**Background**

A container terminal is opening an automated berth. It needs battery-electric vehicles without a cab that carry containers between the quay cranes and the yard. A vehicle that stands still blocks a crane, so uptime counts for more than purchase price: this is a mid-priced product. The terminal's own workshop does the repairs.

**Goals**

- Carry 65 t: one 20, 40 or 45 ft container, or two of 20 ft.
- Guide in a box that the crane lowers up to 150 mm off to the side. Keep 20 and 40 ft boxes from sliding off lengthwise when they land within 50 mm of their place.
- Run laden at 6 m/s or more, equally well both ways, and move diagonally. Turn with the inner side on a radius of 7 m or less.
- Give 320 kW at peak, from 600 V nominal.
- Cover 20 km laden on a charge, and recharge within 30 minutes.
- Brake laden at 0.2 g or more, and park laden on a 6% ramp without power.
- Stop for people and obstacles, and on contact.
- Let a fork lift exchange the battery while the vehicle stands on its wheels.

**Constraints**

- At most 17 m long, 3.4 m wide with the wheels straight, and 36 t empty. Boxes land no higher than 2.5 m above the road.
- Containers are to ISO 668, with ISO 1161 corner fittings.
- The terminal's chargers push a plug in from the side, 1,190 mm above the road, with up to 1 kN. They deliver 750 A.
- The paving has settled. One wheel may stand 50 mm higher than the others, and all must stay on the ground, also empty.
- Outdoors round the clock, in salt air and heavy rain, up to 40 °C.
- 40 vehicles a year.

**Design reasoning**

**Sixty-five tonnes on four tyres**

The heaviest job is two 20 ft boxes of 32.5 t. With a vehicle of 29 t that makes 94 t, or 230 kN a wheel. Each of the eight loaded pads takes 65 t × 9.81 / 8 = 80 kN, and I allow double for a hard landing.

I choose four 18.00-25 port tyres, 1,600 mm high. Eight smaller wheels would halve the load on each and lower the deck, but they double the hubs, brakes and steering joints that the workshop has to keep alive. The price of four is that each tyre works near its standing rating.

For the frame I compare two side rails under the corner fittings with one spine between the wheels. The rails would stand over the tyres, whose outer edges rise 76 mm when an axle rocks by 3 degrees. With the same depth they lift the load by about 100 mm, and they need strong cross members against twist. The spine is a closed box, 1,200 mm wide over its webs and 650 mm deep, with its keel level with the tyre tops. It resists twist by itself and shelters the cables. The pads then stand at 2,270 mm.

One 20 ft box of 32.5 t in the middle, plus a battery of about 5.5 t, bends the spine with 333 kN m. At a hatch the deck has 600 × 20 mm left, so the stress is 333 kN m / 0.63 m / 12,000 mm² = 44 MPa. Two boxes bend it the other way over the axles, with 159 kN × 2.26 m = 360 kN m, but there the deck has no hatch. The spine has to pay for its position with wings. At a wing's root the moment is 80 kN × 0.53 m = 42 kN m, which gives about 38 MPa in the soffit. The sharp weld corners see far more, about 147 MPa under a 30.5 t box by my estimate.

**Catching a box**

Red funnels along the sides stand 1,250 mm from the centre at their foot and 1,385 mm at the lip. A box is 1,219 mm to its side, so they catch it 166 mm off. A 45 ft box, or the outer ends of two 20 ft boxes, also meets funnels at the ends. For the other positions a fixed stop would be in the way of longer boxes. I use counterweighted pawls that stand 55 to 56 mm beyond the box's end, and that any box landing over them presses down. Pads, pawls and funnels are wear steel; the rest of the load-bearing frame is S355.

**Axles that rock, steer and drive**

Each axle hangs on a lengthwise pivot, with a 20 kN/mm rubber spring on either side. With one wheel 50 mm up, the two axles share the twist, and a spring gives 6 mm. That shifts about 50 kN between the wheels of an axle. An empty vehicle has 71 kN on each, so all four stay down.

All four wheels steer. With 35 degrees on the inner wheels and 4.5 m from the middle to each axle, the inner side runs on 4.5 / tan 35° + 0.85 − 1.5 = 5.8 m. The tie rod gives the outer wheel 30.4 degrees where 29 would be ideal, so the tyres scrub a little at full lock.

A standing laden wheel needs roughly 33 kN m to turn on dry paving: 230 kN × 0.8 on a contact patch of 0.27 m equivalent radius, times two thirds. Two 125 mm cylinders at 180 bar push 221 kN and pull 152 kN on arms of 0.24 m, which is 45 kN m a wheel near straight ahead. At full lock about 35 remain. That is thin, so the controller turns the wheels only while the vehicle rolls.

The wheel's load acts 350 mm outside the kingpin. Over bushes 542 mm apart that is 149 kN on each, or about 14 MPa on the bronze, and 62 MPa of bending in the pin's seat.

For the drive I weigh four wheel motors against one motor an axle. Wheel motors need four inverters, and power cables that flex at every kingpin. One frame-mounted motor an axle, with 160 kW peak and 2,100 N m, drives a bought differential through a cardan shaft that lies on the rocking axis. Jointed half shafts turn planetary hubs. The ratio is 36/11 × 6 = 19.6, which gives each wheel 19 kN m at peak. Before losses, a half shaft sees 3.4 kN m of its 4. At 7 m/s the motor turns at 1,640 rpm.

**A battery that comes out sideways**

Racks spread through the spine would fill the cable way and come out one by one. I hang a single pack under the middle: eight bought strings of 22 kWh, 176 kWh in all. It rests on two ledges. A fork lift carries it in 36 to 110 mm above its seats, and four cones centre it. High-voltage equipment, hydraulics and controls stand in bays beside the motors, behind doors that open upward on gas springs.

Power cables run in one tray through the spine, signal cables, hoses and the control cabinet's 24 V leads in the other, under nine hatches. At the axles the sensor leads and hoses hang in free loops, long enough for full lock and full rocking together.

**Forty a year**

No press tools pay at this number. Sheet and plate are laser-cut, the thicker plate plasma- or flame-cut, then bent and welded in a fixture, and the seats for pivots, battery and bearings are machined after welding. Knuckles, hubs and planet carriers, 160 of each, are sand-cast. Spindles are forged. Motors, differentials, bearings, brakes, cylinders, battery strings, sensors and chargers' inlets are bought.

The frame is welded and painted first. Equipment goes into its bays next. Then the axles are lifted in from below, bolted up at their pivot blocks, and given their steering cylinders and tie rods. Wheels, battery and panels follow. A hub's cover comes off with its planets on it, so the gears can be reached without taking off the hub.

**Against the brief**

The model that follows still lacks what I call for under Payload, Braking and Obstacles, and a stronger weld at the motor bulkhead. These four hold up its release, as does the open check under Catching boxes.

- Payload: met for the frame's strength by calculation: a hard landing of a 32.5 t box puts 2 × 157 = 314 MPa on a wing's weld corner, of S355's 355. That corner's life is open, as told below. The tyres miss it on the move, as they may carry less rolling than standing. They must give way to four larger ones, rated by the maker for (65 + 36) t × 9.81 / 4 = 248 kN each at 6 m/s, with the vehicle at its permitted mass, or to more wheels, each rated at that speed for its smaller share; that costs deck height or upkeep.
- Catching boxes: met in reach, 166 mm to the side and 55 mm lengthwise. What pawls and funnels withstand when a box slides or swings against them isn't shown, and must be worked out before release.
- Speed: met for the drive by calculation, missed laden by the present tyres, and open until the lidars' reach is checked. At 1.5% rolling resistance, 7 m/s takes 97 kW at the wheels, and the motors give about 200 kW continuously. Both ends are alike, and the axles steer separately, so it also runs diagonally. The tie rods keep an axle's two wheels from being quite parallel then, so the tyres scrub a little.
- Turning: met, 5.8 m. At full lock a tyre stands about 0.27 m outside the body, and lanes must allow for it.
- Power: met, 2 × 160 kW at 600 V.
- Range: to be tested. I expect about 5 kWh/km, so 20 km takes 100 of 176 kWh.
- Charging: 176 kWh at 450 kW is 23 minutes. Whether the cooling sustains that at 40 °C is to be tested. The sockets meet the charger's plug: 1,190 mm up, rated 750 A, and backed by 8 mm plate against its push, which bends the plate beside the hole with 0.5 kN × 0.25 m = 125 N m, or 172 MPa of S355's 355.
- Braking: eight calipers of 24 kN m give 240 kN, 0.26 g laden, so service braking meets it. An emergency trip gives 112 kN by itself, only 0.12 g laden, and misses it unless the steering controllers add pressure. The axle pivots do not give under load, so the load must be weighed at a standstill and the emergency valve set to it, up to 0.2 × 9.81 × 101 t = 198 kN, in a way that holds without power. With no supply of their own, the parking brakes would close too if 24 V failed on the move. Empty, that is 0.64 g and can lock wheels on a wet road. A capacitor module in the control cabinet therefore feeds them, their contactors and the safety controller during the stop: 265 W for up to 7 s takes 1.9 of its 4 kJ. The controller checks before each start that it is charged.
- Parking: met on the present tyres, 69 kN against the 59 kN of a 6% ramp at 101 t. Larger tyres cut this and the calipers' 240 kN in step with their radius, so both must be worked out again for them.
- Obstacles: missed along the flanks; lidar, camera and radar at each end, to be tested. The bumper has 100 mm of travel and protects only at a creep. At 6 m/s the lidars' safety field must therefore reach 6² / (2 × 0.2 × 9.81) = 9.2 m, plus 6 m/s × 0.4 s = 2.4 m while the brakes build up, plus the way run before they are tripped. Whether an outdoor safety lidar reaches so far must still be checked, as a shorter field misses the speed asked for. Nothing watches the flanks, so diagonal moves need a lane that is kept clear. Each flank must get safety lidars that stop the vehicle and also cover the tyres at full lock; they may take up some of the spare width. Even at 3.4 m a lidar stands only 0.2 m outside the body, so a tyre at full lock, 0.27 m out, hides part of the flank from it. How many each flank needs, where and with which fields has to be worked out.
- Battery exchange: met in its layout; the fork lift must carry 5.5 t at 1.5 m.
- Size: met, at 15,446 mm long, 3,020 mm over the marker lamps, and 2,270 mm at the pads.
- Mass: 29 t is my design figure, and a sum of the pieces comes nearer 32 t. Both are under 36 t; it must be weighed.
- Uneven paving: met by calculation at a standstill, with about 20 kN left on the lightest wheel of an empty vehicle. On the move it is to be tested.
- Weather: to be tested. Equipment is sealed and the outer steelwork is painted. The battery cage sheds rain but is not watertight, so its racks are sealed themselves.
- Price: not costed.
- Uptime and repair: not shown. Failure rates and repair times have to be estimated, and the main repairs tried by the terminal's workshop.

Three more weak spots remain. At 147 MPa a wing's weld corner lasts (90/147)³ × 2 million = 460,000 boxes of 30.5 t, before any shock, and at 157 MPa only 377,000 of 32.5 t. The terminal has yet to say how many a vehicle must carry; if it is more, the corner needs reinforcing. The flanks of the hub gears are not ground after hardening; their life must be worked out for that accuracy, or they must be ground. The weld at the end of the motor bulkhead just reaches yield in a 0.64 g stop. It must be strengthened before release, which the model doesn't show yet, and must be looked at after any such stop.

design.py (build123d, millimetres) builds the pieces and their assembly, and ends with product, the parts list, where each made piece names the folder of its shop programs. Part 1 of 6:

FILE: design.py
"""Battery-electric container carrier for 65 t: two steered, driven, rocking axles under a welded spine with wings."""

from math import acos, atan2, ceil, cos, degrees, hypot, pi, radians, sin, tan

from build123d import *


# x runs across and z up from the road. A station is a distance from the middle toward an end.
# Pieces of an end are drawn for the F end (-y) and its right side; the other end is the same, turned half round.
# All cut edges of sheet and plate are broken 0.2 to 0.5 before bending, welding and paint; they are drawn square

# Spine
DECK = 2250
KEEL = 1600
SPINE = 600  # half width
KEEL_HALF = 700
FLANGE_T = 20
WEB_T = 12
PLATE_T = 10
PLATE_BEND = 30
END = 7280  # station of the end face
DECK_END = 7150
KEEL_END = 7000
FLANGE_SPLICE, WEB_SPLICE = 1200, 1400  # stations of the butt welds
ROOT_FACE, BEVEL = 3, 30  # double-V butts: root face and degrees
HATCH_W = 600
LONG_HATCH, MEDIUM_HATCH, SHORT_HATCH = 980, 760, 420
HATCHES = ((0, MEDIUM_HATCH), (2240, LONG_HATCH), (3620, LONG_HATCH), (5350, MEDIUM_HATCH), (6400, SHORT_HATCH))  # station and length
HATCH_T, HATCH_LAP, HATCH_PITCH, HATCH_GASKET_T, HATCH_GAP = 4, 44, 260, 3, 2.6  # covers on the deck
WING_DIAPHRAGM_T = 15
DUCT_W, DUCT_H, DUCT_Z = 940, 380, 1720  # cable way through the diaphragms
TRAY_W, TRAY_H, TRAY_T, TRAY_L, TRAY_X = 240, 110, 3, 3000, 320

# Wings and landing pads; ISO 668 fittings stand 2,259 apart across, and 5,853 or 11,985 along
FITTING_X = 2259 / 2
TWENTY, FORTY = 5853, 11985
TWIN_OUTER = 6760  # outer fittings of two 20 ft boxes, and those of a 45 ft box
PADS = (TWIN_OUTER - TWENTY, TWENTY / 2, FORTY / 2, TWIN_OUTER)
PAD_W, PAD_L, PAD_T = 200, 210, 20
WING_ROOT = 1860
WING_RISE = 20  # degrees
WING_TIP = 1400
WING_SPAN = 1450  # half, over the guides
WING_TOP_T = 15
SOFFIT_L, SOFFIT_HEEL = (WING_TIP - SPINE) / cos(radians(WING_RISE)), PLATE_T * tan(radians(WING_RISE))
SOFFIT_Z = WING_ROOT + PLATE_T / cos(radians(WING_RISE))
WIDE, NARROW = 630, 340
MIDDLE_WING, END_WING = PADS[0] + (NARROW - WIDE) / 2, END - PLATE_T - WIDE / 2
NARROW_WINGS = (TWENTY / 2, FORTY / 2)
WEB_INSET = 20
OPEN_WEB = 6980
WEB_OFF = NARROW / 2 - WEB_INSET
STOP_WINGS = tuple(zip(PADS, (-1, 1, 1)))  # station of a pad, and the side on which the box ends
STOP_WEBS = tuple(station + way * WEB_OFF for station, way in STOP_WINGS)
WING_WEBS = (MIDDLE_WING - WIDE / 2 + WEB_INSET, *(station - way * WEB_OFF for station, way in STOP_WINGS), 6660)
WING_DIAPHRAGMS = tuple(station + way * WEB_OFF for station in NARROW_WINGS for way in (-1, 1))  # one behind each web
DRAIN_HOLE = 20
WING_KNEE, WING_POINT = (1030, 2260), (WING_SPAN, 2190)
FACE_WINDOW = ((653, 2156, 22), (708, 1996, 22), (1272, 2204, 32))
WEB_WINDOW = ((660, 2165, 20), (700, 1990, 20), (1190, 2192, 45))
LASHING_HOLE, LASHING_D = (1333, 2190), 30
SWITCH_X, SWITCH_Z, SWITCH_SCREWS = 1217, 2165, 80
SWITCH_TAB = (60, 160)
SWITCHES = ((MIDDLE_WING - WIDE / 2, -1), (FORTY / 2 + NARROW / 2, 1))  # station of the wing's edge, and the way it faces
SWITCH_LEAD = PLATE_T + 20  # from that edge
SWITCH_HOLES = [(station + way * SWITCH_LEAD, SWITCH_Z) for station, way in SWITCHES]
GROMMET_HOLE = 25

# Container stops: a counterweighted pawl stands 56 beyond each end of a 20 or 40 ft box; a longer box presses it down
PAWL_X, PAWL_DROP, PAWL_T, PAWL_SWING = 910, 65, 20, 24  # its pivot lies so far under the wing top; degrees
PAWL_Z = DECK - WING_TOP_T - PAWL_DROP
PAWL_NOSE, PAWL_TOP, PAWL_TAIL = (130, 220), 160, (250, 170)  # from the pivot
PAWL_PIN_D, PAWL_PIN_L, PAWL_WASHER_T = 16, 25, 2
PAWL_SEAT = WEB_OFF + WEB_T / 2
PAWL_SLOT, PAD_TONGUE = (1036, 1180, 24.5), (1005, 1194, 230)  # from x to x, and width or reach

# Guides
GUIDE_TOP, GUIDE_KNEE, GUIDE_HEM = 2634, 2330, 2170
SIDE_FUNNEL = (1250, 1385, 1472)  # x of foot, lip and cap edge
END_FUNNEL = (6900, 7180, 7300)  # their stations
GUIDE_START = 5970
MID_GUIDE_L = 620
END_RIBS, MIDDLE_RIBS = (FORTY / 2, STOP_WEBS[2], WING_WEBS[-1]), (*WING_WEBS[:2], STOP_WEBS[0])
RIB_T = 15
GUIDE_WINDOW = ((1415, 2547, 30), (1268, 2547, 30), (1062, 2256, 45), (1357, 2256, 25))
WALL_WINDOW, WALL_WINDOW_H, WALL_WINDOW_Z = (6400, 420), 220, 2430  # station and length

# Lower frame
FLANK = 1497  # inside of the side panels
SHEET_T, SHEET_BEND = 3, 4
BULK_T, BULK_BEND, BULK_LIP = 8, 20, 80
HEM = 300  # lower edge of skirts and doors
BULK_TOP = 1780
BAY = (1700, 3100)
BAY_MID = sum(BAY) / 2
SKIRT_START = 5850
PANEL_SCREWS_Z, PANEL_SCREW_IN = (400, 1400), 55
FLOOR = 380
POST, POST_WALL = 200, 10
JACK_X, JACK_AT = 590, 6870
FOOT_W, FOOT_T, FOOT_Z = 300, 25, 212
END_FLOOR_END = JACK_AT - POST / 2
CROSS_AT = JACK_AT + POST / 2  # back of the cross beam
CROSS_W, CROSS_H, CROSS_WALL, CROSS_Z, CROSS_L = 100, 200, 8, 620, 2800
CROSS_FACE = CROSS_AT + CROSS_W
CORNER_POST, CORNER_WALL, CORNER_AT, CORNER_H = 60, 8, 6700, 960
CORNER_SCREWS_Z = (450, 1100)
ROOF_Z, ROOF_FALL = 1825, 2  # underside of the side covers at the spine; degrees
ARM_W, ARM_WALL, ARM_L = 80, 8, 880
RAIL_ARMS, FENDER_ARMS = (550, BAY[1] - 550), (3400, 4950, 6450)  # stations
ARM_SCREWS = (120, 600)  # along the arm
LEDGE_W, LEDGE_H, LEDGE_Z, LEDGE_L = 300, 100, 1205, 2800
HANGER_W, HANGER_T, HANGER_KNEE, HANGER_TOE = 150, 20, 255, (275, 45)  # the battery's hooks pass between toe and knee
NUT_PLATE, NUT_PLATE_T, BAR_W = 80, 15, 36
FLOOR_VENTS = (300, 40, 5)  # length, width and number
BAY_SLOTS, BAY_INLET_X, BAY_OUTLET_X, BAY_VENT_Z = (2, 11), -1100, -700, 760  # air crosses a bay from bulkhead to bulkhead, past the converter

# Bay doors: each is hung at the top, rises on two gas springs, and is shut by two flush latches
HINGE, DOOR_SWING = Vector(1468, 1565), 90  # x and z; degrees
HINGE_SEAT, HINGE_PLATE_T, STILE_T, STILE_DEPTH = 606, 20, 8, 42  # the plates stand so far from the door's middle
STRUT_FOOT, STRUT_HEAD = HINGE + (-28, -200), HINGE + (-100, -555)  # two degrees past centre when shut; open, the pair gives 370 N m against the door's 320
STRUT_L, STRUT_STROKE, STRUT_TUBE, STRUT_ROD, STRUT_EYE = 604, 250, (22, 300), 10, (22, 23, 24)  # the eye: diameter, width over its bush, and reach
STRUT_SHUT, STRUT_GAP = (STRUT_HEAD - STRUT_FOOT).length, 25  # the gas spring lies between hinge plate and stile, which has 2 of play under the hinge screw's head
HINGE_PIN, STRUT_PIN = (16, 35), (12, 25)
LATCH_Y, LATCH_Z, LATCH_D, LATCH_PCD = 465, 445, 76, 92
KEEPER_X, KEEPER_W, KEEPER_Z = FLANK - BULK_T - BULK_BEND - 2, 50, (310, LATCH_Z - 15)

# Hood
NECK = Vector(SPINE, -7310, 1820)
HIP = Vector(FLANK, -7020, 1325)
TOE = Vector(FLANK, -7170, 740)
CHIN, ANKLE = (450, 1422), (1370, 810)  # x and z on the leg
RETURN = 40  # folded edges
SEAM = 0.9
SKIRT_EDGE = ((6900, 700), (6760, HEM))
SHOULDER_TAIL, SHOULDER_CUT = (5570, 1790), 5640
ARCH = ((SKIRT_START - 3, 1480), (5500, 1690), (5300, 1720), (3650, 1720), (3300, 1480), (BAY[1] + 3, 1480))
RAIL_HEM = 1605
PANEL_FACE, PANEL_FLAT, PANEL_ROLL = 7420, 450, 800
PANEL_EDGE = (1365, 7150)  # x and station
PANEL_TOP, PANEL_HEM = 1480, 470
PANEL_SIDE = ((580, PANEL_TOP), (1365, 860), (1365, 802), (1160, PANEL_HEM))
RECESS = ((287, 630, 10), (287, 902, 30), (160, 1028, 30))
PANEL_FIX_X, PANEL_FIX_Z = 250, (520, 1450)
STAY_AT, STAY_W, STAY_L = (1250, 918), 50, 180
ARM_SLOT_W, ARM_SLOT_TOP = 52, 770
LAMP_L, LAMP_W, LAMP_H, LAMP_SCREWS = 290, 26, 14, 260
LEG_LAMPS, LOW_LAMP = ((815, 1603), (1085, 1461)), (843, 694)
LEAD_HOLE = 12
STOP_AT, STOP_CUT, STOP_BOX, STOP_DEPTH, STOP_SCREWS = (1420, 1175), 88, 76, 50, 50
MARKER_AT, MARKER_D = (6800, 1200), 30
SOCKET_AT, SOCKET_D, SOCKET_SCREWS = (6300, 1190), 230, 240
SOCKET_PLATE_H = 300
SOCKET_DEPTH, SOCKET_THROAT, FLAP_SEAT, FLAP_T, FLAP_PIVOT, FLAP_SWING = 340, 130, -56, 4, (78, -64), 90  # the plug swings the flap inward
BRACKET_AT, BRACKET_SCREWS, BRACKET_SHELF, BRACKET_STAND, ANTENNA_OUT = (1341, 1668), 206, 58, 15, 100
BRACKET_T, BRACKET_H, BRACKET_RISER, BRACKET_STEPS = 4, 44, 60, (60, 85, 118)
ANTENNA_LEAD_Z = 1562
DRAIN_X, DRAIN_D, DRAIN_BORE, DRAIN_Z = -360, 25, 16, (420, 190)  # heights of the spigot and of the free end

# Sensor cluster
MOUNT_T, MOUNT_BEND = 5, 10
HAT_W, HAT_Z = 660, (560, 1410)
MAST_W, MAST_FACE, MAST_TOP, MAST_GAP, MAST_SILL = 432, 7400, 966, 284, 780
MAST_FLARE = (240, 925, 950)  # half width at the top, and the heights between which it widens
BRIDGE_W, BRIDGE_Z, BRIDGE_LEAN = 376, (848, 932, 970, 1003), 30
BRIDGE_SCREWS = [(x, z) for x in (-165, 165) for z in (864, 916)]
BRIDGE_SPARE = (162, 938)  # an open hole over each pair
RANGERS_X, RANGER_Z, RANGER_SCREWS = (-60, 60), 948, 44
RANGER_PLUGS, RANGER_PLUG_OUT, RANGER_PLUG_END = (-20, 20), 70, -64
SHIELD_W, SHIELD_NOSE_W, SHIELD_TIP = 552, 322, 7600
SHIELD_UPPER, SHIELD_LOWER = (840, 737), (638, 679)  # heights at the wall and at the tip
SHIELD_SCREW_X, LIDAR_Z, LIDAR_SCREWS = 178, 716, 100
LIDAR_WINDOW = (160, 112)  # the shield slips over the lidar
IO_Z, IO_SIZE, IO_SCREWS = 1150, (400, 300, 120), (340, 240)
SENSOR_WAY_Z = 885

# Bumper
BUMPER_T, BUMPER_BEND, BUMPER_LIP = 3, 14, 80  # light sheet: all that slides weighs 54 kg
BUMPER_FACE, BUMPER_HALF, BUMPER_Z = 7720, 1206, (419, 581)
BUMPER_BACK = Vector(1132, -7530, 602)
CORNER_TIP, CORNER_Z = (1495, 7150), (331, 613)
CORNER_INSIDE = ((1310, 7215), (1200, 7375))
BUMPER_ARM_X, BUMPER_ARM_T, LUG_T, LUG_GAP = 1025, 10, 20, 3.5
ARM_WINDOW = ((7335, 485, 15), (7600, 485, 15), (7600, 530, 15), (7335, 690, 15))
LUG_ENDS, LUG_Z = (6775, 7230), (480, 665)
LUG_PAD, LUG_FOOT_T, LUG_BOLTS, LUG_FLOAT = (170, 160, 20), 12, (100, 110), 10  # slots let each lug be set to its arm, so far each way
LUG_BACK = CROSS_AT - LUG_PAD[2] - LUG_FOOT_T
BUMPER_PINS, BUMPER_PIN_Z, BUMPER_TRAVEL = (6820, 7180), 520, 100  # at the end of its travel the face is still ahead of the lidar shields
TRACK_ROLLER, SIDE_ROLLER, ROLLER_STAND = (35, 18, 16, 32.5), (26, 12, 10, 23), 0.7  # KR 35 and KR 26: roller and stud, diameter and length
SIDE_ROLLERS, SIDE_THREAD, GUIDE_SLOT = (6796, 7206), 12, 36  # only the end of a KR 26's stud is threaded
SLIDE_BLOCK, SLIDE_Z, SLIDE_SCREWS, SLIDE_WASHER = (26, 60, 10), 630, 36, (18, 6.4, 1.6)
SPRING_Z, SPRING_L, SPRING_FREE, SPRING_D, SPRING_WIRE, SPRING_COILS = 724, 154, 271, 59, 3.5, 10  # 0.89 N/mm; the pair holds the bumper out with 210 N, up to 3.8 m/s2
SPRING_CORE, SPRING_GUIDE_T, HEEL_Z = 48, 15, (640, 686)
TRIP_AT, TRIP_GAP, TRIP_LAP = (6985, BUMPER_PIN_Z), 2.5, 13  # the switch, 4 mm in range, is uncovered within 22 mm of travel, at 248 N

# Battery: 3,046.5 x 3,002 x 1,134 over all, 2,500 x 2,950 x 970 inside
PACK_L, PACK_W, PACK_H = 3046.5, 3002, 1134
ROOM_L, ROOM_W, ROOM_H = 2500, 2950, 970
PACK_FLOOR, CASE_L, LID_T = 360, 2640, 6
PACK_TOP = PACK_FLOOR + ROOM_H + LID_T
GASKET_W, GASKET_T, GASKET_GAP = 12, 6, 4  # foam, squeezed by a third
CASE_X = PACK_W / 2 - SHEET_T - GASKET_GAP
PACK_LIPS = (280, 1270)  # lower edges of the floor's and the roof's lips
DOOR_SCREWS_Y, DOOR_SCREWS_Z = 220, (302, 1298)
DOOR_PITCH = CASE_L / 4
DOOR_HALF, DOOR_Z = DOOR_PITCH / 2 - 3, (PACK_LIPS[0], PACK_TOP - LID_T)
DOOR_RIB_H, DOOR_RIB_T, DOOR_SPACER_D, DOOR_BAR_T, MULLION_W = 40, 4, 22, 20, 50
DOOR_SEAL_Z = (319, 1284)  # the gasket runs inside the screws
MULLION_X = CASE_X - LID_T
HOOK_X, HOOK_T, HOOK_BOLT = 1200, 20, (55, 1465)
SHOE_W, SHOE_L, SHOE_Z = 230, 110, 1230
CONE_X, CONE_D, CONE_TIP, CONE_H, CONE_SPIGOT = -60, 64, 10, 36, (30, 22)  # a cone on each seat draws the pack in from 28 off, to within 1
GUARD_AT, GUARD_Z = 1470, 995  # the hook's nose meets the ledge before the chiller can
PACK_LIFT = (CONE_H + LEDGE_Z - LEDGE_H - GUARD_Z) / 2  # a fork lift carries the pack in 36 to 110 above its seats
VENT_AT, VENT_D, VENT_PCD = 1120, 150, 185  # relief valves in the aisle's floor blow toward the road
OUTLET_SIZE, OUTLET_OPENING, OUTLET_SCREWS = (420, 150, 12), (344, 84), (390, 120)
SKID_W, SKID_WALL, SKID_L, SKID_AT = 100, 6, 2400, 940
SKID_H = PACK_H - (PACK_TOP - PACK_FLOOR) - BULK_T
RACK_SIZE, RACK_X, RACK_BOLTS, RACK_PITCH = (1200, 540, 880), 820, (1445, 440), 640
RACK_NOTCH, RACK_PORT_X, RACK_PORTS = (130, 260, 200), 1360, (-80, 0, 80)  # plug and coolant couplings lie just behind the door
RACK_PIN, RACK_PIN_Z = (25, 45), 40  # two pins hold each rack's inner end
RACK_STOP_H, RACK_STOP_T, RACK_STOP_SLOT, RACK_STOP_DRAIN = 200, 15, 16, 40  # the two stops run from wall to wall, as the floor's girders
AISLE_W = 400  # between the stops
CHILLER_SIZE, CHILLER_BOLTS, CHILLER_Z = (960, 560, 220), (1020, 460), 700
CHILLER_BOSS, CHILLER_BOSS_Y, CHILLER_REACH = (300, 130), 195, 40
AISLE_BOLTS, PACK_PLUG_Y = (240, 500), 200

# Equipment: x and station of each place on a floor, and its bolt pattern
MAIN_SPOT, MAIN_BOLTS = (1150, BAY_MID), (460, 1000)
INVERTER_SPOT, INVERTER_BOLTS = (600, 2650), (260, 520)
CONTROL_SPOT, CONTROL_BOLTS = (-1300, BAY_MID), (100, 700)
COOLER_SPOT, COOLER_BOLTS = (0, 6022), (1100, 240)
COOLER_WAY, GRILLE_LAP, GRILLE_SLOT, GRILLE_SLOTS = (1180, 680), 40, (230, 28), (4, 15)  # it breathes, and comes out, through the wheel bay
COOLER_WAY_Z = FLOOR + COOLER_WAY[1] / 2
OIL_COOLER_SIZE, OIL_COOLER_BOLTS = (520, 520, 200), (580, 440)
GRILLE_PITCH = (250, 40)
GRILLE_SCREWS = [(x * (COOLER_WAY[0] + GRILLE_LAP) / 2, z * (COOLER_WAY[1] + GRILLE_LAP) / 2) for x in (-1, 0, 1) for z in (-1, 1)]
READER_SPOT, READER_BOLTS, END_FLOOR_AT = (0, 6480), (1060, 400), 6300
MOTOR_AT, MOTOR_FLANGE, MOTOR_FOOT, MOTOR_BOLTS = 2680, 3060, 250, (520, 400)
BED_W, BED_HAND_HOLE, BAY_L = 660, (2000, 200), BAY[1] - BAY[0] - 2 * BULK_T
BEARER_X, BEARER_W, BEARER_WALL = 825, 70, 5
CABINET, CABINET_T, CABINET_LIP, CABINET_LIFT = (800, 700, 180), 2, 30, 40
DEVICE_ENTRIES = [(way * (90 + 50 * k), CABINET[2] / 2) for way in (-1, 1) for k in range(5)]
STOP_ENTRIES = [(x, z) for x in (-40, 0, 40) for z in (60, 120)]
CABINET_ENTRIES = DEVICE_ENTRIES + STOP_ENTRIES
LID_SKIRT = 25
LID_SCREWS = [(x, y) for x in (-422, 422) for y in (-300, 0, 300)] + [(0, -372), (0, 372)]
COMPUTER_AT, PLC_AT, BOARD_AT, DEVICE_SCREWS = (-190, 120), (190, 120), (190, -150), 300
CONTACTORS_AT, CONTACTOR_SIZE, CONTACTOR_SCREWS = [(-280 + 90 * k, -150) for k in range(4)], (45, 85, 107), 66  # two for the stop circuit, two for the parking brakes
BUFFER_AT, BUFFER_SIZE, BUFFER_SCREWS = (70, -141), (60, 115, 125), 140  # holds the parking brakes open through a stop if 24 V fails
BOARD, BOARD_HOLES = (160, 100, 1.6), [(x, y) for x in (-74, 0, 74) for y in (-44, 44)]
BOARD_LIFT = 14
BOARD_PLUGS = (-14, -34, -56, 14, 34, 56)  # supply; front and rear brake, high-voltage contactors, front and rear emergency valve
BOARD_LOOPS, BOARD_PITCH = (-24, 24), 5.08  # terminals for the parking brakes' contactors and for the stop contactors
PEDESTAL_SCREWS, PEDESTAL_UNIT_Z = (300, 140), 1230
BAY_EARTHS, END_EARTHS = ((700, 2100), (600, 2280), (-420, 2600), (-1050, BAY_MID)), ((700, COOLER_SPOT[1]), (780, SOCKET_AT[0]))

# Axle, about its centre; +y points to the middle of the vehicle
AXLE_AT = 4500
TYRE_R, TYRE_W, TRACK = 800, 500, 2400  # 18.00-25
ROCK = 3  # degrees
LOCK, OUTER_LOCK = 35, 30.4  # degrees, inner and outer wheel
KINGPIN_X = 850
BOX_L, BOX_W, BOX_H, BOX_T, SIDE_T = 1380, 270, 450, 25, 25
SKIM = 2  # milled off every seat of the welded housing
BOX_FACE = BOX_W / 2 + SIDE_T - SKIM
EAR_W, EAR_T, EAR_START, LOWER_EAR_START, EAR_SEAT = 220, 90, 300, 440, 120
EAR_FACE, EAR_TOP = BOX_H / 2 + SKIM, BOX_H / 2 + EAR_T
HORN_TOP, HORN_TOOLING = EAR_TOP - 30, ((370, 260), (650, 260))  # the side plates reach up beside the upper ears
DIFF_FLANGE, DIFF_SPIGOT, DIFF_CORNER, DIFF_PLAY = (440, 310), (320, 260), 30, 0.5
DIFF_OPENING = [size + DIFF_PLAY for size in DIFF_SPIGOT]
DIFF_BOLTS = [(x, z) for x in (-190, 190) for z in (-120, -40, 40, 120)]
TRUNNION_D, TRUNNION_PILOT, TRUNNION_PCD, COLLAR_D, COLLAR_Y, PILOT_PLAY = 290, 180, 245, 200, 200, 0.06
JOURNAL_D, PIVOT_D, PIVOT_W, PIVOT_RACE_W, PIVOT_SPHERE, PIVOT_SHOULDER = 160, 230, 105, 80, 200, 215  # ISO 12240-1, GE 160 ES-2RS
BLOCK_T, BLOCK_R, BLOCK_W, BLOCK_TOP, BLOCK_EAR, BLOCK_BOLTS = 100, 155, 550, 170, 60, (-245, -192, 192, 245)
BLOCK_TOOLING = ((125, 140), (96, -96))  # holes for the milling fixture
PIVOT_Y, JOURNAL_END = COLLAR_Y + PIVOT_W / 2, COLLAR_Y + PIVOT_W + 4
SOLE_W, SOLE_L, SOLE_T, SOLE_STEP, PEDESTAL_T, CHEEK_T, CHEEK_W = 660, 140, 40, 5, 25, 15, 120
PEDESTAL_FOOT, PEDESTAL_HEAD = (285, TYRE_R + BLOCK_TOP + SOLE_T), (SPINE, KEEL)
PEDESTAL_RISE = degrees(atan2(PEDESTAL_HEAD[1] - PEDESTAL_FOOT[1], PEDESTAL_HEAD[0] - PEDESTAL_FOOT[0]))
CHEEK_START = CHEEK_T / tan(radians(PEDESTAL_RISE))
PEDESTAL_WEB_X, WEB_NOTCH_Z, WEB_NOTCH_R, WEB_HOLES_Z, WEB_HOLES_APART = 250, 1085, 70, 1450, 310
GUSSET_FOOT, GUSSET_KNEE, GUSSET_TIP = (SOLE_L - PEDESTAL_T) / 2, (90, 120), (15, 400)  # out from the pedestal's face, and up from its sole
AXLE_DIAPHRAGMS = (AXLE_AT - PIVOT_Y, AXLE_AT, AXLE_AT + PIVOT_Y)  # over the pedestals and the spring posts
DIAPHRAGMS = MIDDLE_RIBS + AXLE_DIAPHRAGMS + (BAY[0], WING_WEBS[-1], OPEN_WEB)
AXLE_PLUG_X, END_PLATE_X, END_PLATE_T = 270, BOX_L / 2 - 10, 40
LEVEL_PLUG = (330, -10)  # filled to here, with 60 l, the housing wets crown wheel, pinion and needles
RUBBER_X, RUBBER_D, RUBBER_H, SEAT_T, SPRING_POST, SPRING_POST_WALL = 560, 240, 200, 40, 250, 12
SEAT_Z = TYRE_R + EAR_TOP + RUBBER_H
ROCK_STOP_T, ROCK_STOP_W, ROCK_STOP_H = 20, 120, 360
ROCK_STOP_X = RUBBER_X + SPRING_POST / 2
ROCK_STOP_Z = TYRE_R + EAR_TOP / cos(radians(ROCK)) + (ROCK_STOP_X + ROCK_STOP_T) * tan(radians(ROCK))
PACKER_T, EYE_T, EYE_BORE, EYE_BUSH_L, PIN_D, FORK_W, FORK_R = 30, 60, 55, 50, 50, 120, 46
CLIPS, CLIP_PLAY = {50: (47, 2, 5.1), 75: (72, 2.5, 7), 80: (76.5, 2.5, 7.4)}, 0.15  # DIN 471: groove diameter, thickness and radial width
PIN_PLAY = 0.3
ANCHOR_T, ANCHOR_STEP, ANCHOR_TOOLING = 70, -270, ((70, -230), (140, -130))  # beyond the step the plate is milled to the eyes' thickness
LINK_Z = -(BOX_H / 2 + PACKER_T + ANCHOR_T / 2)
ARM_OUT, ARM_BACK = 250, 48  # steering arm's eye from the kingpin
ANCHOR, ANCHOR_W = (60, -350), 420
RAM_BORE, RAM_ROD, RAM_WALL, RAM_CLOSED, RAM_STROKE, RAM_CAP, RAM_PISTON = 125, 70, 10, 625, 280, 110, 55
RAM_L = hypot(KINGPIN_X - ARM_BACK - ANCHOR[0], ARM_OUT + ANCHOR[1])
RAM_ANGLE = degrees(atan2(-ARM_OUT - ANCHOR[1], KINGPIN_X - ARM_BACK - ANCHOR[0]))
RAM_PORTS, RAM_PORT_OUT = (125, 450), 90
TIE_D, TIE_THREAD, TIE_TAPPED, TIE_END = 60, 36, 70, 125
TIE_HALF = KINGPIN_X - ARM_BACK - TIE_END
SHAFT_D, SHAFT_BEARING_D, SHAFT_BEARING_W, SHAFT_SEAL_W = 50, 62, 25, 7  # NK 50/25, whose needles run on the shaft
PLUNGE = 4  # the half shaft floats so far each way in the side gear's spline
LOCK_STOP_T, LOCK_STOP_FACE = 80, (120, 165)  # its face lies so far from the kingpin
CLOSE_IN = 0.06  # a bronze bush loses this much of its bore as it is pressed in

# Leads and hose to a wheel end: x, station from the axle, and z of their bends beside the spring post, and last of the belly of the free loop
ENCODER_LOOP = ((680, -140, 1400), (850, -65, 1375))
SENSOR_LOOP = ((670, -155, 1390), (675, -205, 1320), (730, -405, 1110))
BRAKE_LOOP = ((630, 150, 1410), (660, 195, 1325), (635, 345, 950))
SENSOR_TAIL = ((870, -235, 1000), (870, -185, 1000), (788, -185, 1000), (788, -125, 965))  # cleated over the knuckle's shoulder, clear of the housing at full lock

# Wheel end: z runs outward from the kingpin, y up
DRAFT = 2
KNUCKLE_OUTLINE = ((130, -205, 60), (232, -175, 25), (232, 175, 25), (130, 205, 60))
KNUCKLE_ARM = ((110, -170), (215, -110), (312, -240, 20), (312, -328, 5), (188, -328, 5), (150, -228, 40))
KNUCKLE_FACE, KNUCKLE_BORE, KNUCKLE_ARM_T = 120, 180, 95
BOSS_D, BOSS_FACE, BOSS_GAP, EYE_R = 196, 217, 92, 52
KINGPIN_D, KINGPIN_SEAT_D, KINGPIN_SEAT_L, KINGPIN_SINK, KINGPIN_TAP, KING_BUSH_D, KING_WASHER_D = 120, 110, 118, 115, (12, 24), 132, 180
KINGPIN_TIGHT, KINGPIN_FILLET, KINGPIN_END = 0.09, 2, EAR_TOP - BOSS_FACE - 6
PULLER_TAP, PULLER_PCD = (16, 28), 70  # four 10.9 studs pull 590 kN; the seat holds with 240
KING_SHIM_T, KING_END_PLAY = 1.5, 0.2  # the two shims are picked at assembly, and take up 3 either way in the gap between the welded ears
KING_WASHER_BORE, KING_WASHER_T = KINGPIN_D + 0.5, EAR_FACE - BOSS_FACE - KING_SHIM_T - KING_END_PLAY / 2
CROSS_PIN_D, CROSS_PIN_L, CROSS_PIN_Y = 16, 180, 160
CROSS_PIN_X, PIN_GROOVE_R = KINGPIN_SEAT_D / 2, 9  # the pin lies at a tangent, in a groove all round the kingpin
GREASE_GROOVES, GREASE_W, GREASE_DEPTH = 6, 6, 1.5
CAP_D, CAP_T, CAP_PCD, ENCODER_SCREWS, NIPPLE_AT = 200, 6, 170, 70, (-50, 0)
CALIPER_BOLTS, FITTED_D, FITTED_DEPTH, FITTED_THREAD = [(203, y) for y in (-150, -100, 100, 150)], 21, 22, 30
CALIPER_PORT, SENSOR_AT = 255, (125, 165)
PILOT_D, PILOT_L = 200, 15
SPINDLE_FLANGE_D, SPINDLE_FLANGE_T, SPINDLE_PCD, SPINDLE_BOLTS, SPINDLE_TAPPED, SPINDLE_BORE = 290, 30, 256, 12, 36, 100
BELL_JOURNAL, BELL_BUSH_D, BELL_BUSH_L, BELL_BUSH_Z, BELL_FLANGE, BELL_PLAY = 80, 90, 60, 118, (110, 5), 0.2
BELL_ROOM, BELL_CLIP_Z = BELL_BUSH_Z + BELL_BUSH_L - 2, BELL_BUSH_Z + BELL_BUSH_L + BELL_PLAY
BELL_SEAL = (100, 120, 12)  # DIN 3760
SEAL_D, SEAL_Z, SPINDLE_FILLET = 200, 208, 2
BEARING_BORE, BEARING_D, BEARING_W, CUP_W = 180, 280, 64, 48  # ISO 355, 32036 X
INNER_BEARING, OUTER_BEARING = 225, 457  # their outer faces
SPINDLE_END, SPACER_D, TOOTHED_T, TOOTHED_PCD, TOOTHED_BOLTS, TOOTHED_TAPPED = 461, 215, 20, 140, 6, 45
DOWEL_D, DOWEL_L, DOWEL_HOLE, DOWEL_POCKET, DOWEL_VENT = 16, 40, 25, 16, 10  # six spring dowels give to the holes' pitch; they shear at 36 kN m, and the ring gear asks 16
SPRING_PIN_WALL = 3  # ISO 8752, 16 mm
SUN_SPLINE, SHAFT_SPLINE = (1.5, 36), (1.5, 30)  # module and teeth
DISC_D, DISC_T, DISC_BORE, DISC_PLAY, DISC_PCD, DISC_BOLTS, PULSE_HOLES, PULSE_D = 524, 24, 290, 0.4, 318, 24, 36, 12
HUB_BACK, HUB_D, HUB_WAIST, HUB_WEB, SPIGOT_L = 205, 350, 260, 446, 6
FLANGE_Z, FLANGE_D, WHEEL_PILOT, WHEEL_PCD, WHEEL_STUDS, WHEEL_DISC_T = (458, 493), 590, 476, 536, 16, 20
STUD_SHANK, STUD_L, STUD_SINK = 25, 90, 36
DRUM_BORE, DRUM_END = 406, 593
O_RING, O_RING_STEP = (405, 4), (416, 3.2)  # a face seal by ISO 3601-2: the ring enters its step with 1 to spare all round, and fills 78% of it
TOOLING_D, HUB_TOOLING_PCD, HUB_POCKET, KNUCKLE_TOOLING = 9, 540, (24, 10), ((195, -228), (275, -228))
MODULE, SUN, PLANET, RING, BACKLASH = 4, 18, 36, 90, 0.2
ORBIT = MODULE * (SUN + PLANET) / 2
CARRIER_IN, CARRIER_RIM, CARRIER_OUT, CARRIER_D, CARRIER_BOSS_D, CARRIER_PCD, CARRIER_BOLTS = 585, 613, 643, 470, 370, 442, 12
GEAR_W, GEAR_PLAY, GEAR_WASHER_T, RING_D, RING_END = 80, 0.2, 2, 398, 582
GEAR_Z = CARRIER_IN - GEAR_WASHER_T - GEAR_PLAY - GEAR_W
RETAINER_PCDS = (320, 384)
NEEDLE_BORE, NEEDLE_D, NEEDLE_W = 80, 100, 54  # RNA 6914
PLANET_SEAT_D, PIN_HEAD_D, PIN_HEAD_T = 75, 116, 5
PIN_HEAD_Z = GEAR_Z - GEAR_PLAY - GEAR_WASHER_T
PLUG_R, PLUG_WELL, THRUST_D, THRUST_SEAT, CARRIER_PLAY, CARRIER_LEAD_IN = 150, (50, 10), 50, 5, 0.1, 1.5
SUN_START, SUN_SPLINE_L, SUN_SHANK_D = 132, 56, 50
PINION, CROWN = 11, 36
SHAFT_SEAT_D, NEEDLE_SEAT_D, CUP_SEAT_D, PIVOT_SEAT_D = SHAFT_BEARING_D - 0.04, NEEDLE_D - 0.06, BEARING_D - 0.08, PIVOT_D - 0.04  # outer rings are pressed in

PITCH = {3: 0.5, 4: 0.7, 5: 0.8, 6: 1, 8: 1.25, 10: 1, 12: 1.75, 16: 2, 18: 1, 20: 2.5, 24: 3, 36: 2}
CLEAR = {3: 3.4, 4: 4.5, 5: 5.5, 6: 6.6, 8: 9, 10: 11, 12: 13.5, 16: 17.5, 20: 22, 24: 26}
WIDE_CLEAR = {8: 10, 20: 24}  # ISO 273 coarse, where a piece is screwed to a weldment
TAP_DRILL = {3: 2.5, 4: 3.3, 5: 4.2, 6: 5, 8: 6.8, 10: 9, 12: 10.2, 16: 14, 18: 17, 20: 17.5, 24: 21, 36: 34}
HEX = {6: (10, 4), 8: (13, 5.3), 10: (16, 6.4), 12: (18, 7.5), 16: (24, 10), 20: (30, 12.5), 24: (36, 15)}  # across flats, head
CLINCH = {3: 4.2, 5: 7.1}  # shanks of self-clinching standoffs
WELD_NUT = {6: (10, 5), 8: (14, 6.5), 16: (24, 13)}  # DIN 928: side, height
SHOULDER_SCREW = {12: (10, 16, 18, 9, 6), 16: (12, 18, 24, 11, 8)}  # ISO 7379: thread and its length, head and its height, key
WASHER_M12 = (24, 13, 2.5)  # ISO 7089

ON = (Align.CENTER, Align.CENTER, Align.MIN)
UNDER = (Align.CENTER, Align.CENTER, Align.MAX)
CUT = Mode.SUBTRACT
SIDE_VIEW = Plane((0, 0, 0), x_dir=(0, -1, 0), z_dir=(-1, 0, 0))  # station and height


# Features


class Outline(BaseSketchObject):
    """A polygon; a third number rounds that corner."""

    def __init__(self, *corners, mode=Mode.ADD):
        points = [Vector(*c[:2]) for c in corners]
        face = Face(Wire.make_polygon(points if facing(points).Z > 0 else points[::-1]))
        for point, corner in zip(points, corners):
            if len(corner) > 2:
                face = face.fillet_2d(corner[2], [face.vertices().sort_by_distance(point)[0]])
        super().__init__(face, 0, None, mode)


class HollowSection(BaseSketchObject):
    """A rectangular tube's section, EN 10219."""

    def __init__(self, width, height, wall):
        with BuildSketch() as section:
            RectangleRounded(width, height, 2 * wall)
            RectangleRounded(width - 2 * wall, height - 2 * wall, wall, mode=CUT)
        super().__init__(section.sketch, 0, None, Mode.ADD)


class Bore(BasePartObject):
    """A plain hole from the surface down."""

    def __init__(self, diameter, depth):
        super().__init__(Solid.make_cylinder(diameter / 2, depth, Plane.XY.offset(-depth)), mode=CUT)


class TappedHole(BasePartObject):
    """A blind thread, drilled three pitches deeper."""

    def __init__(self, size, depth):
        core, floor = TAP_DRILL[size] / 2, depth + 3 * PITCH[size]
        half = [(0, 0), (size / 2, 0), (size / 2, -depth), (core, -depth), (core, -floor), (0, -floor - core / tan(radians(59)))]
        super().__init__(Solid.revolve(Face(Wire.make_polygon([(r, 0, z) for r, z in half])), 360, Axis.Z), mode=CUT)


class Folded(BasePartObject):
    """Sheet metal: a base facet and flanges, each bent on the edge that it shares with an earlier one. The metal lies on the given side of the base."""

    def __init__(self, thickness, radius, side, *facets):
        rings = [[Vector(p) for p in facet] for facet in facets]
        if facing(rings[0]).dot(Vector(side)) < 0:
            rings[0].reverse()
        setbacks, folds = [[0] * len(ring) for ring in rings], []
        for j, ring in enumerate(rings[1:], 1):
            if not shared_edges(rings, j):
                ring.reverse()
            i, a, b = shared_edges(rings, j)[0]
            turn = facing(rings[i]).get_signed_angle(facing(ring), heading(rings[i], a))
            setbacks[i][a] = setbacks[j][b] = (radius if turn > 0 else radius + thickness) * tan(radians(abs(turn)) / 2)
            folds.append((i, a, j, b, turn))
        flats = [[set_back(ring, backs, k) for k in range(len(ring))] for ring, backs in zip(rings, setbacks)]
        solids = [Solid.extrude(Face(Wire.make_polygon(flat)), facing(flat) * thickness) for flat in flats]
        for i, a, j, b, turn in folds:
            start, along, up = flats[i][a - 1], heading(rings[i], a), facing(rings[i])
            first = start + along * max(0, (flats[j][b] - start).dot(along))
            last = start + along * min((flats[i][a] - start).dot(along), (flats[j][b - 1] - start).dot(along))
            section = Face(Wire.make_polygon([first, last, last + up * thickness, first + up * thickness]))
            axis = Axis(first - up * radius, along) if turn > 0 else Axis(first + up * (radius + thickness), -along)
            solids.append(Solid.revolve(section, abs(turn), axis))
        super().__init__(solids[0].fuse(*solids[1:], tol=1e-4).solid(), mode=Mode.ADD)


class Teeth(BaseSketchObject):
    """Hobbed involute teeth of 20 degrees, with a gap on +x."""

    def __init__(self, module, count):
        pitch_r, round_r, angle = module * count / 2, module / 4, radians(20)
        deep = 1.25 * module - round_r
        corner = pi * module / 4 + BACKLASH / 2 - deep * tan(angle) - round_r / cos(angle)
        root = []
        for normal in (pi / 2, radians(36), angle):
            below = deep + round_r * sin(normal)
            aside = below / tan(normal)
            root.append((hypot(pitch_r - below, aside), (corner + round_r * cos(normal) - aside) / pitch_r + atan2(aside, pitch_r - below)))
        radii = [root[-1][0] + (pitch_r + module - root[-1][0]) * f for f in (0.15, 0.4, 0.7, 1)]
        flank = root + [(r, half_gap(module, count, r, BACKLASH)) for r in radii]
        edges = []
        for k in range(count):
            here, there = 2 * pi * k / count, 2 * pi * (k + 1) / count
            rise = [Vector(r * cos(here + a), r * sin(here + a)) for r, a in flank]
            fall = [Vector(r * cos(there - a), r * sin(there - a)) for r, a in flank[::-1]]
            edges += [Edge.make_three_point_arc(*rise[n : n + 3]) for n in (0, 2, 4)] + [Edge.make_line(rise[-1], fall[0])]
            edges += [Edge.make_three_point_arc(*fall[n : n + 3]) for n in (0, 2, 4)] + [Edge.make_line(fall[-1], rise[0].rotate(Axis.Z, 360 / count))]
        super().__init__(Face(Wire(edges)), 0, None, Mode.ADD)


def half_gap(module, count, radius, backlash):
    """Half the angle between two involute teeth at a radius."""
    pitch_r, angle = module * count / 2, radians(20)
    roll = acos(min(1, pitch_r * cos(angle) / radius))
    return (pi * module / 4 + backlash / 2) / pitch_r + tan(roll) - roll - tan(angle) + angle


def inner_teeth(module, count, heights=(-0.85, 0.2, 1.25), backlash=0):
    """The broached outline that such teeth mesh or slide in."""
    flank = [(r, half_gap(module, count, r, backlash)) for r in (module * (count / 2 + h) for h in heights)]
    step = 2 * pi / count
    tooth = flank + [(r, step - a) for r, a in flank[::-1]]
    return [(r * cos(k * step + a), r * sin(k * step + a)) for k in range(count) for r, a in tooth]


def facing(ring):
    return sum(((a - ring[0]).cross(b - ring[0]) for a, b in zip(ring[1:], ring[2:])), Vector()).normalized()


def heading(ring, k):
    return (ring[k] - ring[k - 1]).normalized()


def shared_edges(rings, j):
    """Facet, its edge, and the edge of facet j that runs back along it."""
    found = []
    for i, ring in enumerate(rings[:j]):
        for a in range(len(ring)):
            along = heading(ring, a)
            for b in range(len(rings[j])):
                start, end = rings[j][b - 1] - ring[a - 1], rings[j][b] - ring[a]
                if along.dot(heading(rings[j], b)) < -0.999999 and end.cross(along).length < 0.001 and start.dot(along) > 1 and end.dot(along) < -1:
                    found.append((i, a, b))
    return found


def set_back(ring, backs, k):
    """A facet's corner, once its edges have made room for their bends."""
    after = (k + 1) % len(ring)
    into, out = heading(ring, k), heading(ring, after)
    return ring[k] + (out * backs[k] - into * backs[after]) / into.cross(out).dot(facing(ring))


def strip(plane, start, end, *section):
    """Facets of a bent section that is drawn on a plane and runs along its normal."""
    return [[plane.from_local_coords((*p, w)) for p, w in ((a, start), (b, start), (b, end), (a, end))] for a, b in zip(section, section[1:])]


def flange(a, b, reach, inset=0):
    """A rectangular flange on the edge from a to b."""
    a, b, reach = Vector(a), Vector(b), Vector(reach)
    step = (b - a).normalized() * inset
    return [a + step, b - step, b - step + reach, a + step + reach]


def both(*half):
    """A right half outline and its left twin."""
    return [*half, *((-c[0], *tuple(c)[1:]) for c in map(tuple, half[::-1]))]


def left_of(plane):
    """A plane's twin on the left side."""
    o, x, z = plane.origin, plane.x_dir, plane.z_dir
    return Plane((-o.X, o.Y, o.Z), x_dir=(x.X, -x.Y, -x.Z), z_dir=(-z.X, z.Y, z.Z))

def spot(face, x, z, along=None):
    """The plane of a slanted panel, about its point at x and z."""
    o, n = face.origin, face.z_dir
    return Plane((x, o.Y - (n.X * (x - o.X) + n.Z * (z - o.Z)) / n.Y, z), x_dir=along or Vector(0, 0, 1).cross(n), z_dir=n)


def on_end(x, station, z):
    return Plane((x, -station, z), x_dir=(1, 0, 0), z_dir=(0, -1, 0))


def on_flank(station, z, x=FLANK + SHEET_T):
    return Plane((x, -station, z), x_dir=(0, 1, 0), z_dir=(1, 0, 0))


def flank(*points):
    return [Vector(FLANK, -station, z) for station, z in points]


def roof(x):
    return ROOF_Z - (x - SPINE) * tan(radians(ROOF_FALL))


def sweep_line(station):
    """Height of the line between shoulder and skirt."""
    return HIP.Z + (SHOULDER_TAIL[1] - HIP.Z) * (-HIP.Y - station) / (-HIP.Y - SHOULDER_TAIL[0])


def funnel(foot, lip, cap):
    return [(foot, DECK), (foot, GUIDE_KNEE), (lip, GUIDE_TOP), (cap, GUIDE_TOP)]


def behind_funnel(foot, lip, cap):
    """The edge of a rib that backs a funnel plate, from the top down."""
    lean = atan2(lip - foot, GUIDE_TOP - GUIDE_KNEE)
    return [(lip + PLATE_T * tan(pi / 4 - lean / 2), GUIDE_TOP - PLATE_T, PLATE_BEND + 2), (foot + PLATE_T, GUIDE_KNEE - PLATE_T * tan(lean / 2), PLATE_BEND + 2), (foot + PLATE_T, DECK)]


def circle_of(diameter, count, start=0):
    return [Rot(0, 0, start + 360 * k / count) * Pos(diameter / 2, 0) for k in range(count)]


def corners_of(width, length):
    return [Pos(x * width / 2, y * length / 2) for x in (-1, 1) for y in (-1, 1)]


def pair(apart):
    return [Pos(-apart / 2, 0), Pos(apart / 2, 0)]


def within(*levels):
    """Every place of each level inside every place of the level before."""
    places = [Location()]
    for level in levels:
        level = level if isinstance(level, list) else [level]
        places = [a * (b.location if isinstance(b, Plane) else b) for a in places for b in level]
    return places


def on_floor(place):
    return Pos(place[0], -place[1], FLOOR)


# Faces of the hood, and what is mounted on them
LEG = Plane(NECK, z_dir=facing([NECK, TOE, HIP]))
LEG_FACE = LEG.offset(SHEET_T)
SHOULDER = Plane(NECK, z_dir=facing([NECK, HIP, HIP + (0, 0, 1)]))
SHOULDER_FACE = SHOULDER.offset(SHEET_T)
PANEL_WING = Plane((PANEL_FLAT, -PANEL_FACE, 0), z_dir=(PANEL_FACE - PANEL_EDGE[1], PANEL_FLAT - PANEL_EDGE[0], 0))
LEG_LAMP_SEATS = [spot(LEG_FACE, x, z, HIP - NECK) for x, z in LEG_LAMPS]
LOW_LAMP_SEAT = spot(PANEL_WING, *LOW_LAMP)
STOP_SEAT = spot(LEG_FACE, *STOP_AT, (HIP - TOE).cross(LEG.z_dir))
STAY_SEAT = spot(PANEL_WING, *STAY_AT)
BRACKET_SEAT = spot(SHOULDER_FACE, *BRACKET_AT)
ANTENNA_LEAD = spot(SHOULDER_FACE, BRACKET_AT[0], ANTENNA_LEAD_Z)
SKIRT_FIXINGS = [on_flank(SKIRT_START + PANEL_SCREW_IN, z) for z in PANEL_SCREWS_Z] + [on_flank(CORNER_AT, z) for z in CORNER_SCREWS_Z]
PANEL_FIXINGS = [on_end(x, PANEL_FACE, z) for x in (-PANEL_FIX_X, PANEL_FIX_X) for z in PANEL_FIX_Z]
LATCH_SEATS = [on_flank(way * LATCH_Y, LATCH_Z) for way in (-1, 1)]
ROOF = Pos(SPINE, 0, ROOF_Z) * Rot(0, ROOF_FALL, 0)
ROOF_FIXINGS = [ROOF * Pos(x, 0, SHEET_T) for x in ARM_SCREWS]
TURNS = [Location(), Rot(0, 0, 180)]
PACK_DOORS = within(TURNS, [Pos(0, DOOR_PITCH / 2 * k) for k in (-3, -1, 1, 3)])
PACK_DOOR_FIXINGS = [on_flank(y, z, PACK_W / 2) for y in (-DOOR_SCREWS_Y, DOOR_SCREWS_Y) for z in DOOR_SCREWS_Z]
RACKS = within(TURNS, [Pos(0, RACK_PITCH / 2 * k, PACK_FLOOR) for k in (-3, -1, 1, 3)])
RACK_FIXINGS = [Pos(RACK_BOLTS[0], way * RACK_BOLTS[1] / 2) for way in (-1, 1)]
AISLE = Pos(0, DOOR_PITCH / 2, PACK_FLOOR)
OUTLET = Pos(0, PACK_PLUG_Y, PACK_TOP)
VENTS = within(TURNS, Pos(0, -VENT_AT, PACK_FLOOR - BULK_T) * Rot(180, 0, 0))
VISOR_RUN = SHIELD_TIP - MAST_FACE - SHEET_T


# Spine


def butt_bevels(thickness, *edges):
    """What is ground off a plate for its double-V butts; at each edge, +x points into the plate."""
    root, run = ROOT_FACE / 2, (thickness - ROOT_FACE) / 2 * tan(radians(BEVEL))
    with BuildPart() as wedges:
        with BuildSketch(*[Plane(edge * Pos(0, 0, thickness / 2) * Rot(90, 0, 0)) for edge in edges]):
            for way in (-1, 1):
                Outline((0, way * root), (run, way * thickness / 2), (0, way * thickness / 2))
        extrude(amount=KEEL_HALF, both=True)
    return wedges.part


FLANGE_BUTT, WEB_BUTT = Pos(0, -FLANGE_SPLICE) * Rot(0, 0, -90), Pos(WEB_SPLICE, (KEEL + DECK) / 2)
MIDDLE_FLANGE_BUTTS = within(TURNS, FLANGE_BUTT * TURNS[1])
MIDDLE_WEB_BUTTS = within(Pos(0, (KEEL + DECK) / 2), TURNS, Pos(-WEB_SPLICE, 0))


def hatch_screws(length):
    count = ceil(length / HATCH_PITCH)
    sides = [Pos(way * (HATCH_W + HATCH_LAP) / 2, length * (k / count - 0.5)) for way in (-1, 1) for k in range(count + 1)]
    return sides + [Pos(0, way * (length + HATCH_LAP) / 2) for way in (-1, 1)]


def spine_flange(half_width, start, end, hatches, butts, covered=False):
    with BuildPart() as plate:
        with BuildSketch():
            Outline(*both((half_width, -start), (half_width, -end)))
            for station, length in hatches:
                with Locations((0, -station)):
                    RectangleRounded(HATCH_W, length, 100, mode=CUT)
                    if covered:
                        with Locations(*hatch_screws(length)):
                            Circle(8 / 2, mode=CUT)
        extrude(amount=FLANGE_T)
        add(butt_bevels(FLANGE_T, *butts), mode=CUT)
    return plate.part


def make_keel_plate():
    return spine_flange(KEEL_HALF, FLANGE_SPLICE, KEEL_END, HATCHES[1:], [FLANGE_BUTT])


def make_middle_keel_plate():
    return spine_flange(KEEL_HALF, -FLANGE_SPLICE, FLANGE_SPLICE, HATCHES[:1], MIDDLE_FLANGE_BUTTS)


def make_deck_plate():
    return spine_flange(SPINE, FLANGE_SPLICE, DECK_END, HATCHES[1:], [FLANGE_BUTT], covered=True)


def make_middle_deck_plate():
    return spine_flange(SPINE, -FLANGE_SPLICE, FLANGE_SPLICE, HATCHES[:1], MIDDLE_FLANGE_BUTTS, covered=True)


def make_hatch_cover(length):
    with BuildPart() as cover:
        with BuildSketch():
            RectangleRounded(HATCH_W + 2 * HATCH_LAP, length + 2 * HATCH_LAP, HATCH_LAP)
            with Locations(*hatch_screws(length)):
                Circle(WIDE_CLEAR[8] / 2, mode=CUT)
        extrude(amount=HATCH_T)
    return cover.part


def make_hatch_gasket(length):
    """EPDM sheet, which the cover's screws squeeze by an eighth."""
    with BuildPart() as gasket:
        with BuildSketch():
            RectangleRounded(HATCH_W + 2 * HATCH_LAP, length + 2 * HATCH_LAP, HATCH_LAP)
            RectangleRounded(HATCH_W, length, 100, mode=CUT)
            with Locations(*hatch_screws(length)):
                Circle(WIDE_CLEAR[8] / 2, mode=CUT)
        extrude(amount=-HATCH_GASKET_T)
    return gasket.part


def spine_web(outline, holes, butts):
    with BuildPart() as web:  # station and height
        with BuildSketch():
            Outline(*outline)
            with Locations(*holes):
                Circle(GROMMET_HOLE / 2, mode=CUT)
        extrude(amount=WEB_T)
        add(butt_bevels(WEB_T, *butts), mode=CUT)
    return web.part


def make_beam_web():
    end, foot, top = END - PLATE_T, KEEL + FLANGE_T, DECK - FLANGE_T
    return spine_web([(WEB_SPLICE, foot), (KEEL_END, foot), (end, ROOF_Z - 50), (end, top, PLATE_BEND), (WEB_SPLICE, top)], SWITCH_HOLES[1:], [WEB_BUTT])


def make_middle_beam_web():
    return spine_web(both((WEB_SPLICE, KEEL + FLANGE_T), (WEB_SPLICE, DECK - FLANGE_T)), both(SWITCH_HOLES[0]), MIDDLE_WEB_BUTTS)


def diaphragm(thickness):
    height = DECK - KEEL - 2 * FLANGE_T
    with BuildPart() as plate:
        with BuildSketch(Plane.XZ) as shape:
            Rectangle(2 * (SPINE - WEB_T), height, align=(Align.CENTER, Align.MIN))
            chamfer(shape.vertices(), 25)
            with Locations((0, DUCT_Z + DUCT_H / 2 - KEEL - FLANGE_T)):
                RectangleRounded(DUCT_W, DUCT_H, 30, mode=CUT)
        extrude(amount=thickness / 2, both=True)
    return plate.part


def make_diaphragm():
    return diaphragm(PLATE_T)


def make_wing_diaphragm():
    """Carries a narrow wing's web on through the spine, to its twin on the other side."""
    return diaphragm(WING_DIAPHRAGM_T)


def make_cable_tray():
    with BuildPart() as tray:
        Folded(TRAY_T, SHEET_BEND, (-1, 0, 0), *strip(Plane.XZ, 0, TRAY_L, *both((TRAY_W / 2, TRAY_H), (TRAY_W / 2, 0))))
        with BuildSketch():  # drain holes
            with Locations((0, -TRAY_L / 2)), GridLocations(0, TRAY_L / 6, 1, 6):
                Circle(20 / 2)
        extrude(amount=TRAY_T, mode=CUT)
    return tray.part


def make_neck_plate():
    with BuildPart() as plate:
        Folded(PLATE_T, PLATE_BEND, (0, 1, 0), *strip(SIDE_VIEW, -SPINE, SPINE, (0, WING_ROOT - DECK), (0, 0), (DECK_END - END, 0)))
    return plate.part


# Wings and guides


def make_wing_web(thickness=PLATE_T):
    top = DECK - WING_TOP_T
    with BuildPart() as web:
        with BuildSketch(Plane.XZ):
            Outline((SPINE, SOFFIT_Z), (WING_TIP, SOFFIT_Z + (WING_TIP - SPINE) * tan(radians(WING_RISE))), (WING_TIP, top), (SPINE, top))
            with Locations(LASHING_HOLE):
                Circle(LASHING_D / 2, mode=CUT)
        extrude(amount=thickness / 2, both=True)
    return web.part


def make_stop_web():
    with BuildPart() as web:
        add(make_wing_web(WEB_T))
        with Locations(on_end(PAWL_X, WEB_T / 2, PAWL_Z)):
            Bore(12, WEB_T)
    return web.part


def make_open_wing_web():
    with BuildPart() as web:
        add(make_wing_web())
        with BuildSketch(Plane.XZ):
            Outline(*WEB_WINDOW)
        extrude(amount=PLATE_T / 2, both=True, mode=CUT)
    return web.part


def make_wing_face():
    with BuildPart() as face:
        with BuildSketch(Plane.XZ):
            tip = (WING_SPAN, WING_ROOT + (WING_SPAN - SPINE) * tan(radians(WING_RISE)), 12)
            Outline((SPINE, WING_ROOT), tip, WING_POINT, WING_KNEE, (SPINE + 20, WING_KNEE[1]), (SPINE, DECK - 5))
            Outline(*FACE_WINDOW, mode=CUT)
        extrude(amount=PLATE_T / 2, both=True)
    return face.part


def wing_plate(length, width, thickness):
    with BuildPart() as plate:
        with BuildSketch():
            Rectangle(length, width, align=(Align.MIN, Align.CENTER))
        extrude(amount=-thickness)
    return plate.part


def soffit(width):
    """Its ends are bevelled, to lie on the spine's web and against the guide ribs' tails."""
    with BuildPart() as plate:
        with BuildSketch(Plane.XZ):
            Outline((0, 0), (SOFFIT_L, 0), (SOFFIT_L - SOFFIT_HEEL, -PLATE_T), (-SOFFIT_HEEL, -PLATE_T))
        extrude(amount=width / 2, both=True)
        with Locations((DRAIN_HOLE + PLATE_T, 0)):
            Bore(DRAIN_HOLE, PLATE_T)
    return plate.part


def make_wide_soffit():
    return soffit(WIDE)


def make_narrow_soffit():
    return soffit(2 * WEB_OFF)


def make_wide_wing_top():
    return wing_plate(WING_TIP - SPINE, WIDE, WING_TOP_T)


def slotted(thickness, *outline):
    """A plate about a pad's station, with +y toward the box's end and the pawl's slot on that side."""
    start, end, width = PAWL_SLOT
    with BuildPart() as plate:
        with BuildSketch():
            Outline(*outline)
            with Locations((start, PAWL_SEAT)):
                RectangleRounded(end - start, width, 2, align=Align.MIN, mode=CUT)
        extrude(amount=thickness / 2, both=True)
    return plate.part


def slotted_top(width):
    near, far = -NARROW / 2, width - NARROW / 2
    return slotted(WING_TOP_T, (SPINE, near), (WING_TIP, near), (WING_TIP, far), (SPINE, far))


def make_narrow_wing_top():
    return slotted_top(NARROW)


def make_middle_wing_top():
    return slotted_top(WIDE)


def make_stop_pad():
    """Takes a corner fitting, and backs the pawl against the box's thrust."""
    (inner, tongue, reach), outer = PAD_TONGUE, FITTING_X + PAD_W / 2
    return slotted(PAD_T, (inner, -WEB_OFF, 20), (outer, -WEB_OFF, 20), (outer, WEB_OFF, 15), (tongue, WEB_OFF, 15), (tongue, reach, 20), (inner, reach, 20))


def make_stop_pawl():
    """Its shoulder rests under the wing top when it stands, and its tail when it is pressed down."""
    (inner, outer), (length, depth) = PAWL_NOSE, PAWL_TAIL
    tail = [(*tuple(Vector(x, z).rotate(Axis.Z, PAWL_SWING))[:2], 20) for x, z in ((-length, PAWL_DROP), (-length, PAWL_DROP - depth), (-length / 3, PAWL_DROP - depth))]
    crown = (-PAWL_DROP * tan(radians(PAWL_SWING / 2)), PAWL_DROP, 200)
    with BuildPart() as pawl:
        with BuildSketch(Plane.XZ):
            Outline((0, -35, 60), (outer, 50, 30), (outer, PAWL_TOP, 15), (inner, PAWL_TOP, 15), (inner, PAWL_DROP, 3), crown, *tail)
            Circle(PAWL_PIN_D / 2 + 0.25, mode=CUT)
        extrude(amount=PAWL_T / 2, both=True)
    return pawl.part


def make_landing_pad():
    with BuildPart() as pad:  # takes an ISO 1161 corner fitting, 178 x 162
        with BuildSketch():
            RectangleRounded(PAD_W, PAD_L, 20)
        extrude(amount=PAD_T)
    return pad.part


def make_switch_tab():
    with BuildPart() as tab:
        with BuildSketch():
            RectangleRounded(*SWITCH_TAB, 8)
            with GridLocations(0, SWITCH_SCREWS, 1, 2):
                Circle(6 / 2, mode=CUT)
        extrude(amount=PLATE_T)
    return tab.part


def make_guide_face():
    top = GUIDE_TOP - PLATE_T
    with BuildPart() as face:
        with BuildSketch(Plane.XZ):
            Outline(WING_KNEE, WING_POINT, (WING_SPAN, top), (WING_KNEE[0], top))
            Outline(*GUIDE_WINDOW, mode=CUT)
        extrude(amount=PLATE_T / 2, both=True)
    return face.part


def make_guide_rib():
    """Stands on the wing top, with its tail against the wing's tip."""
    wall = WING_SPAN - PLATE_T
    with BuildPart() as rib:
        with BuildSketch(Plane.XZ):
            Outline((WING_TIP, DECK), (WING_TIP, GUIDE_HEM - 15), (wall, GUIDE_HEM), (wall, GUIDE_TOP - PLATE_T), *behind_funnel(*SIDE_FUNNEL))
        extrude(amount=RIB_T / 2, both=True)
    return rib.part


def make_guide_cheek():
    with BuildPart() as cheek:
        with BuildSketch(SIDE_VIEW):
            Outline((END - PLATE_T, DECK), (END - PLATE_T, GUIDE_TOP - PLATE_T), *behind_funnel(*END_FUNNEL))
        extrude(amount=PLATE_T / 2, both=True)
    return cheek.part
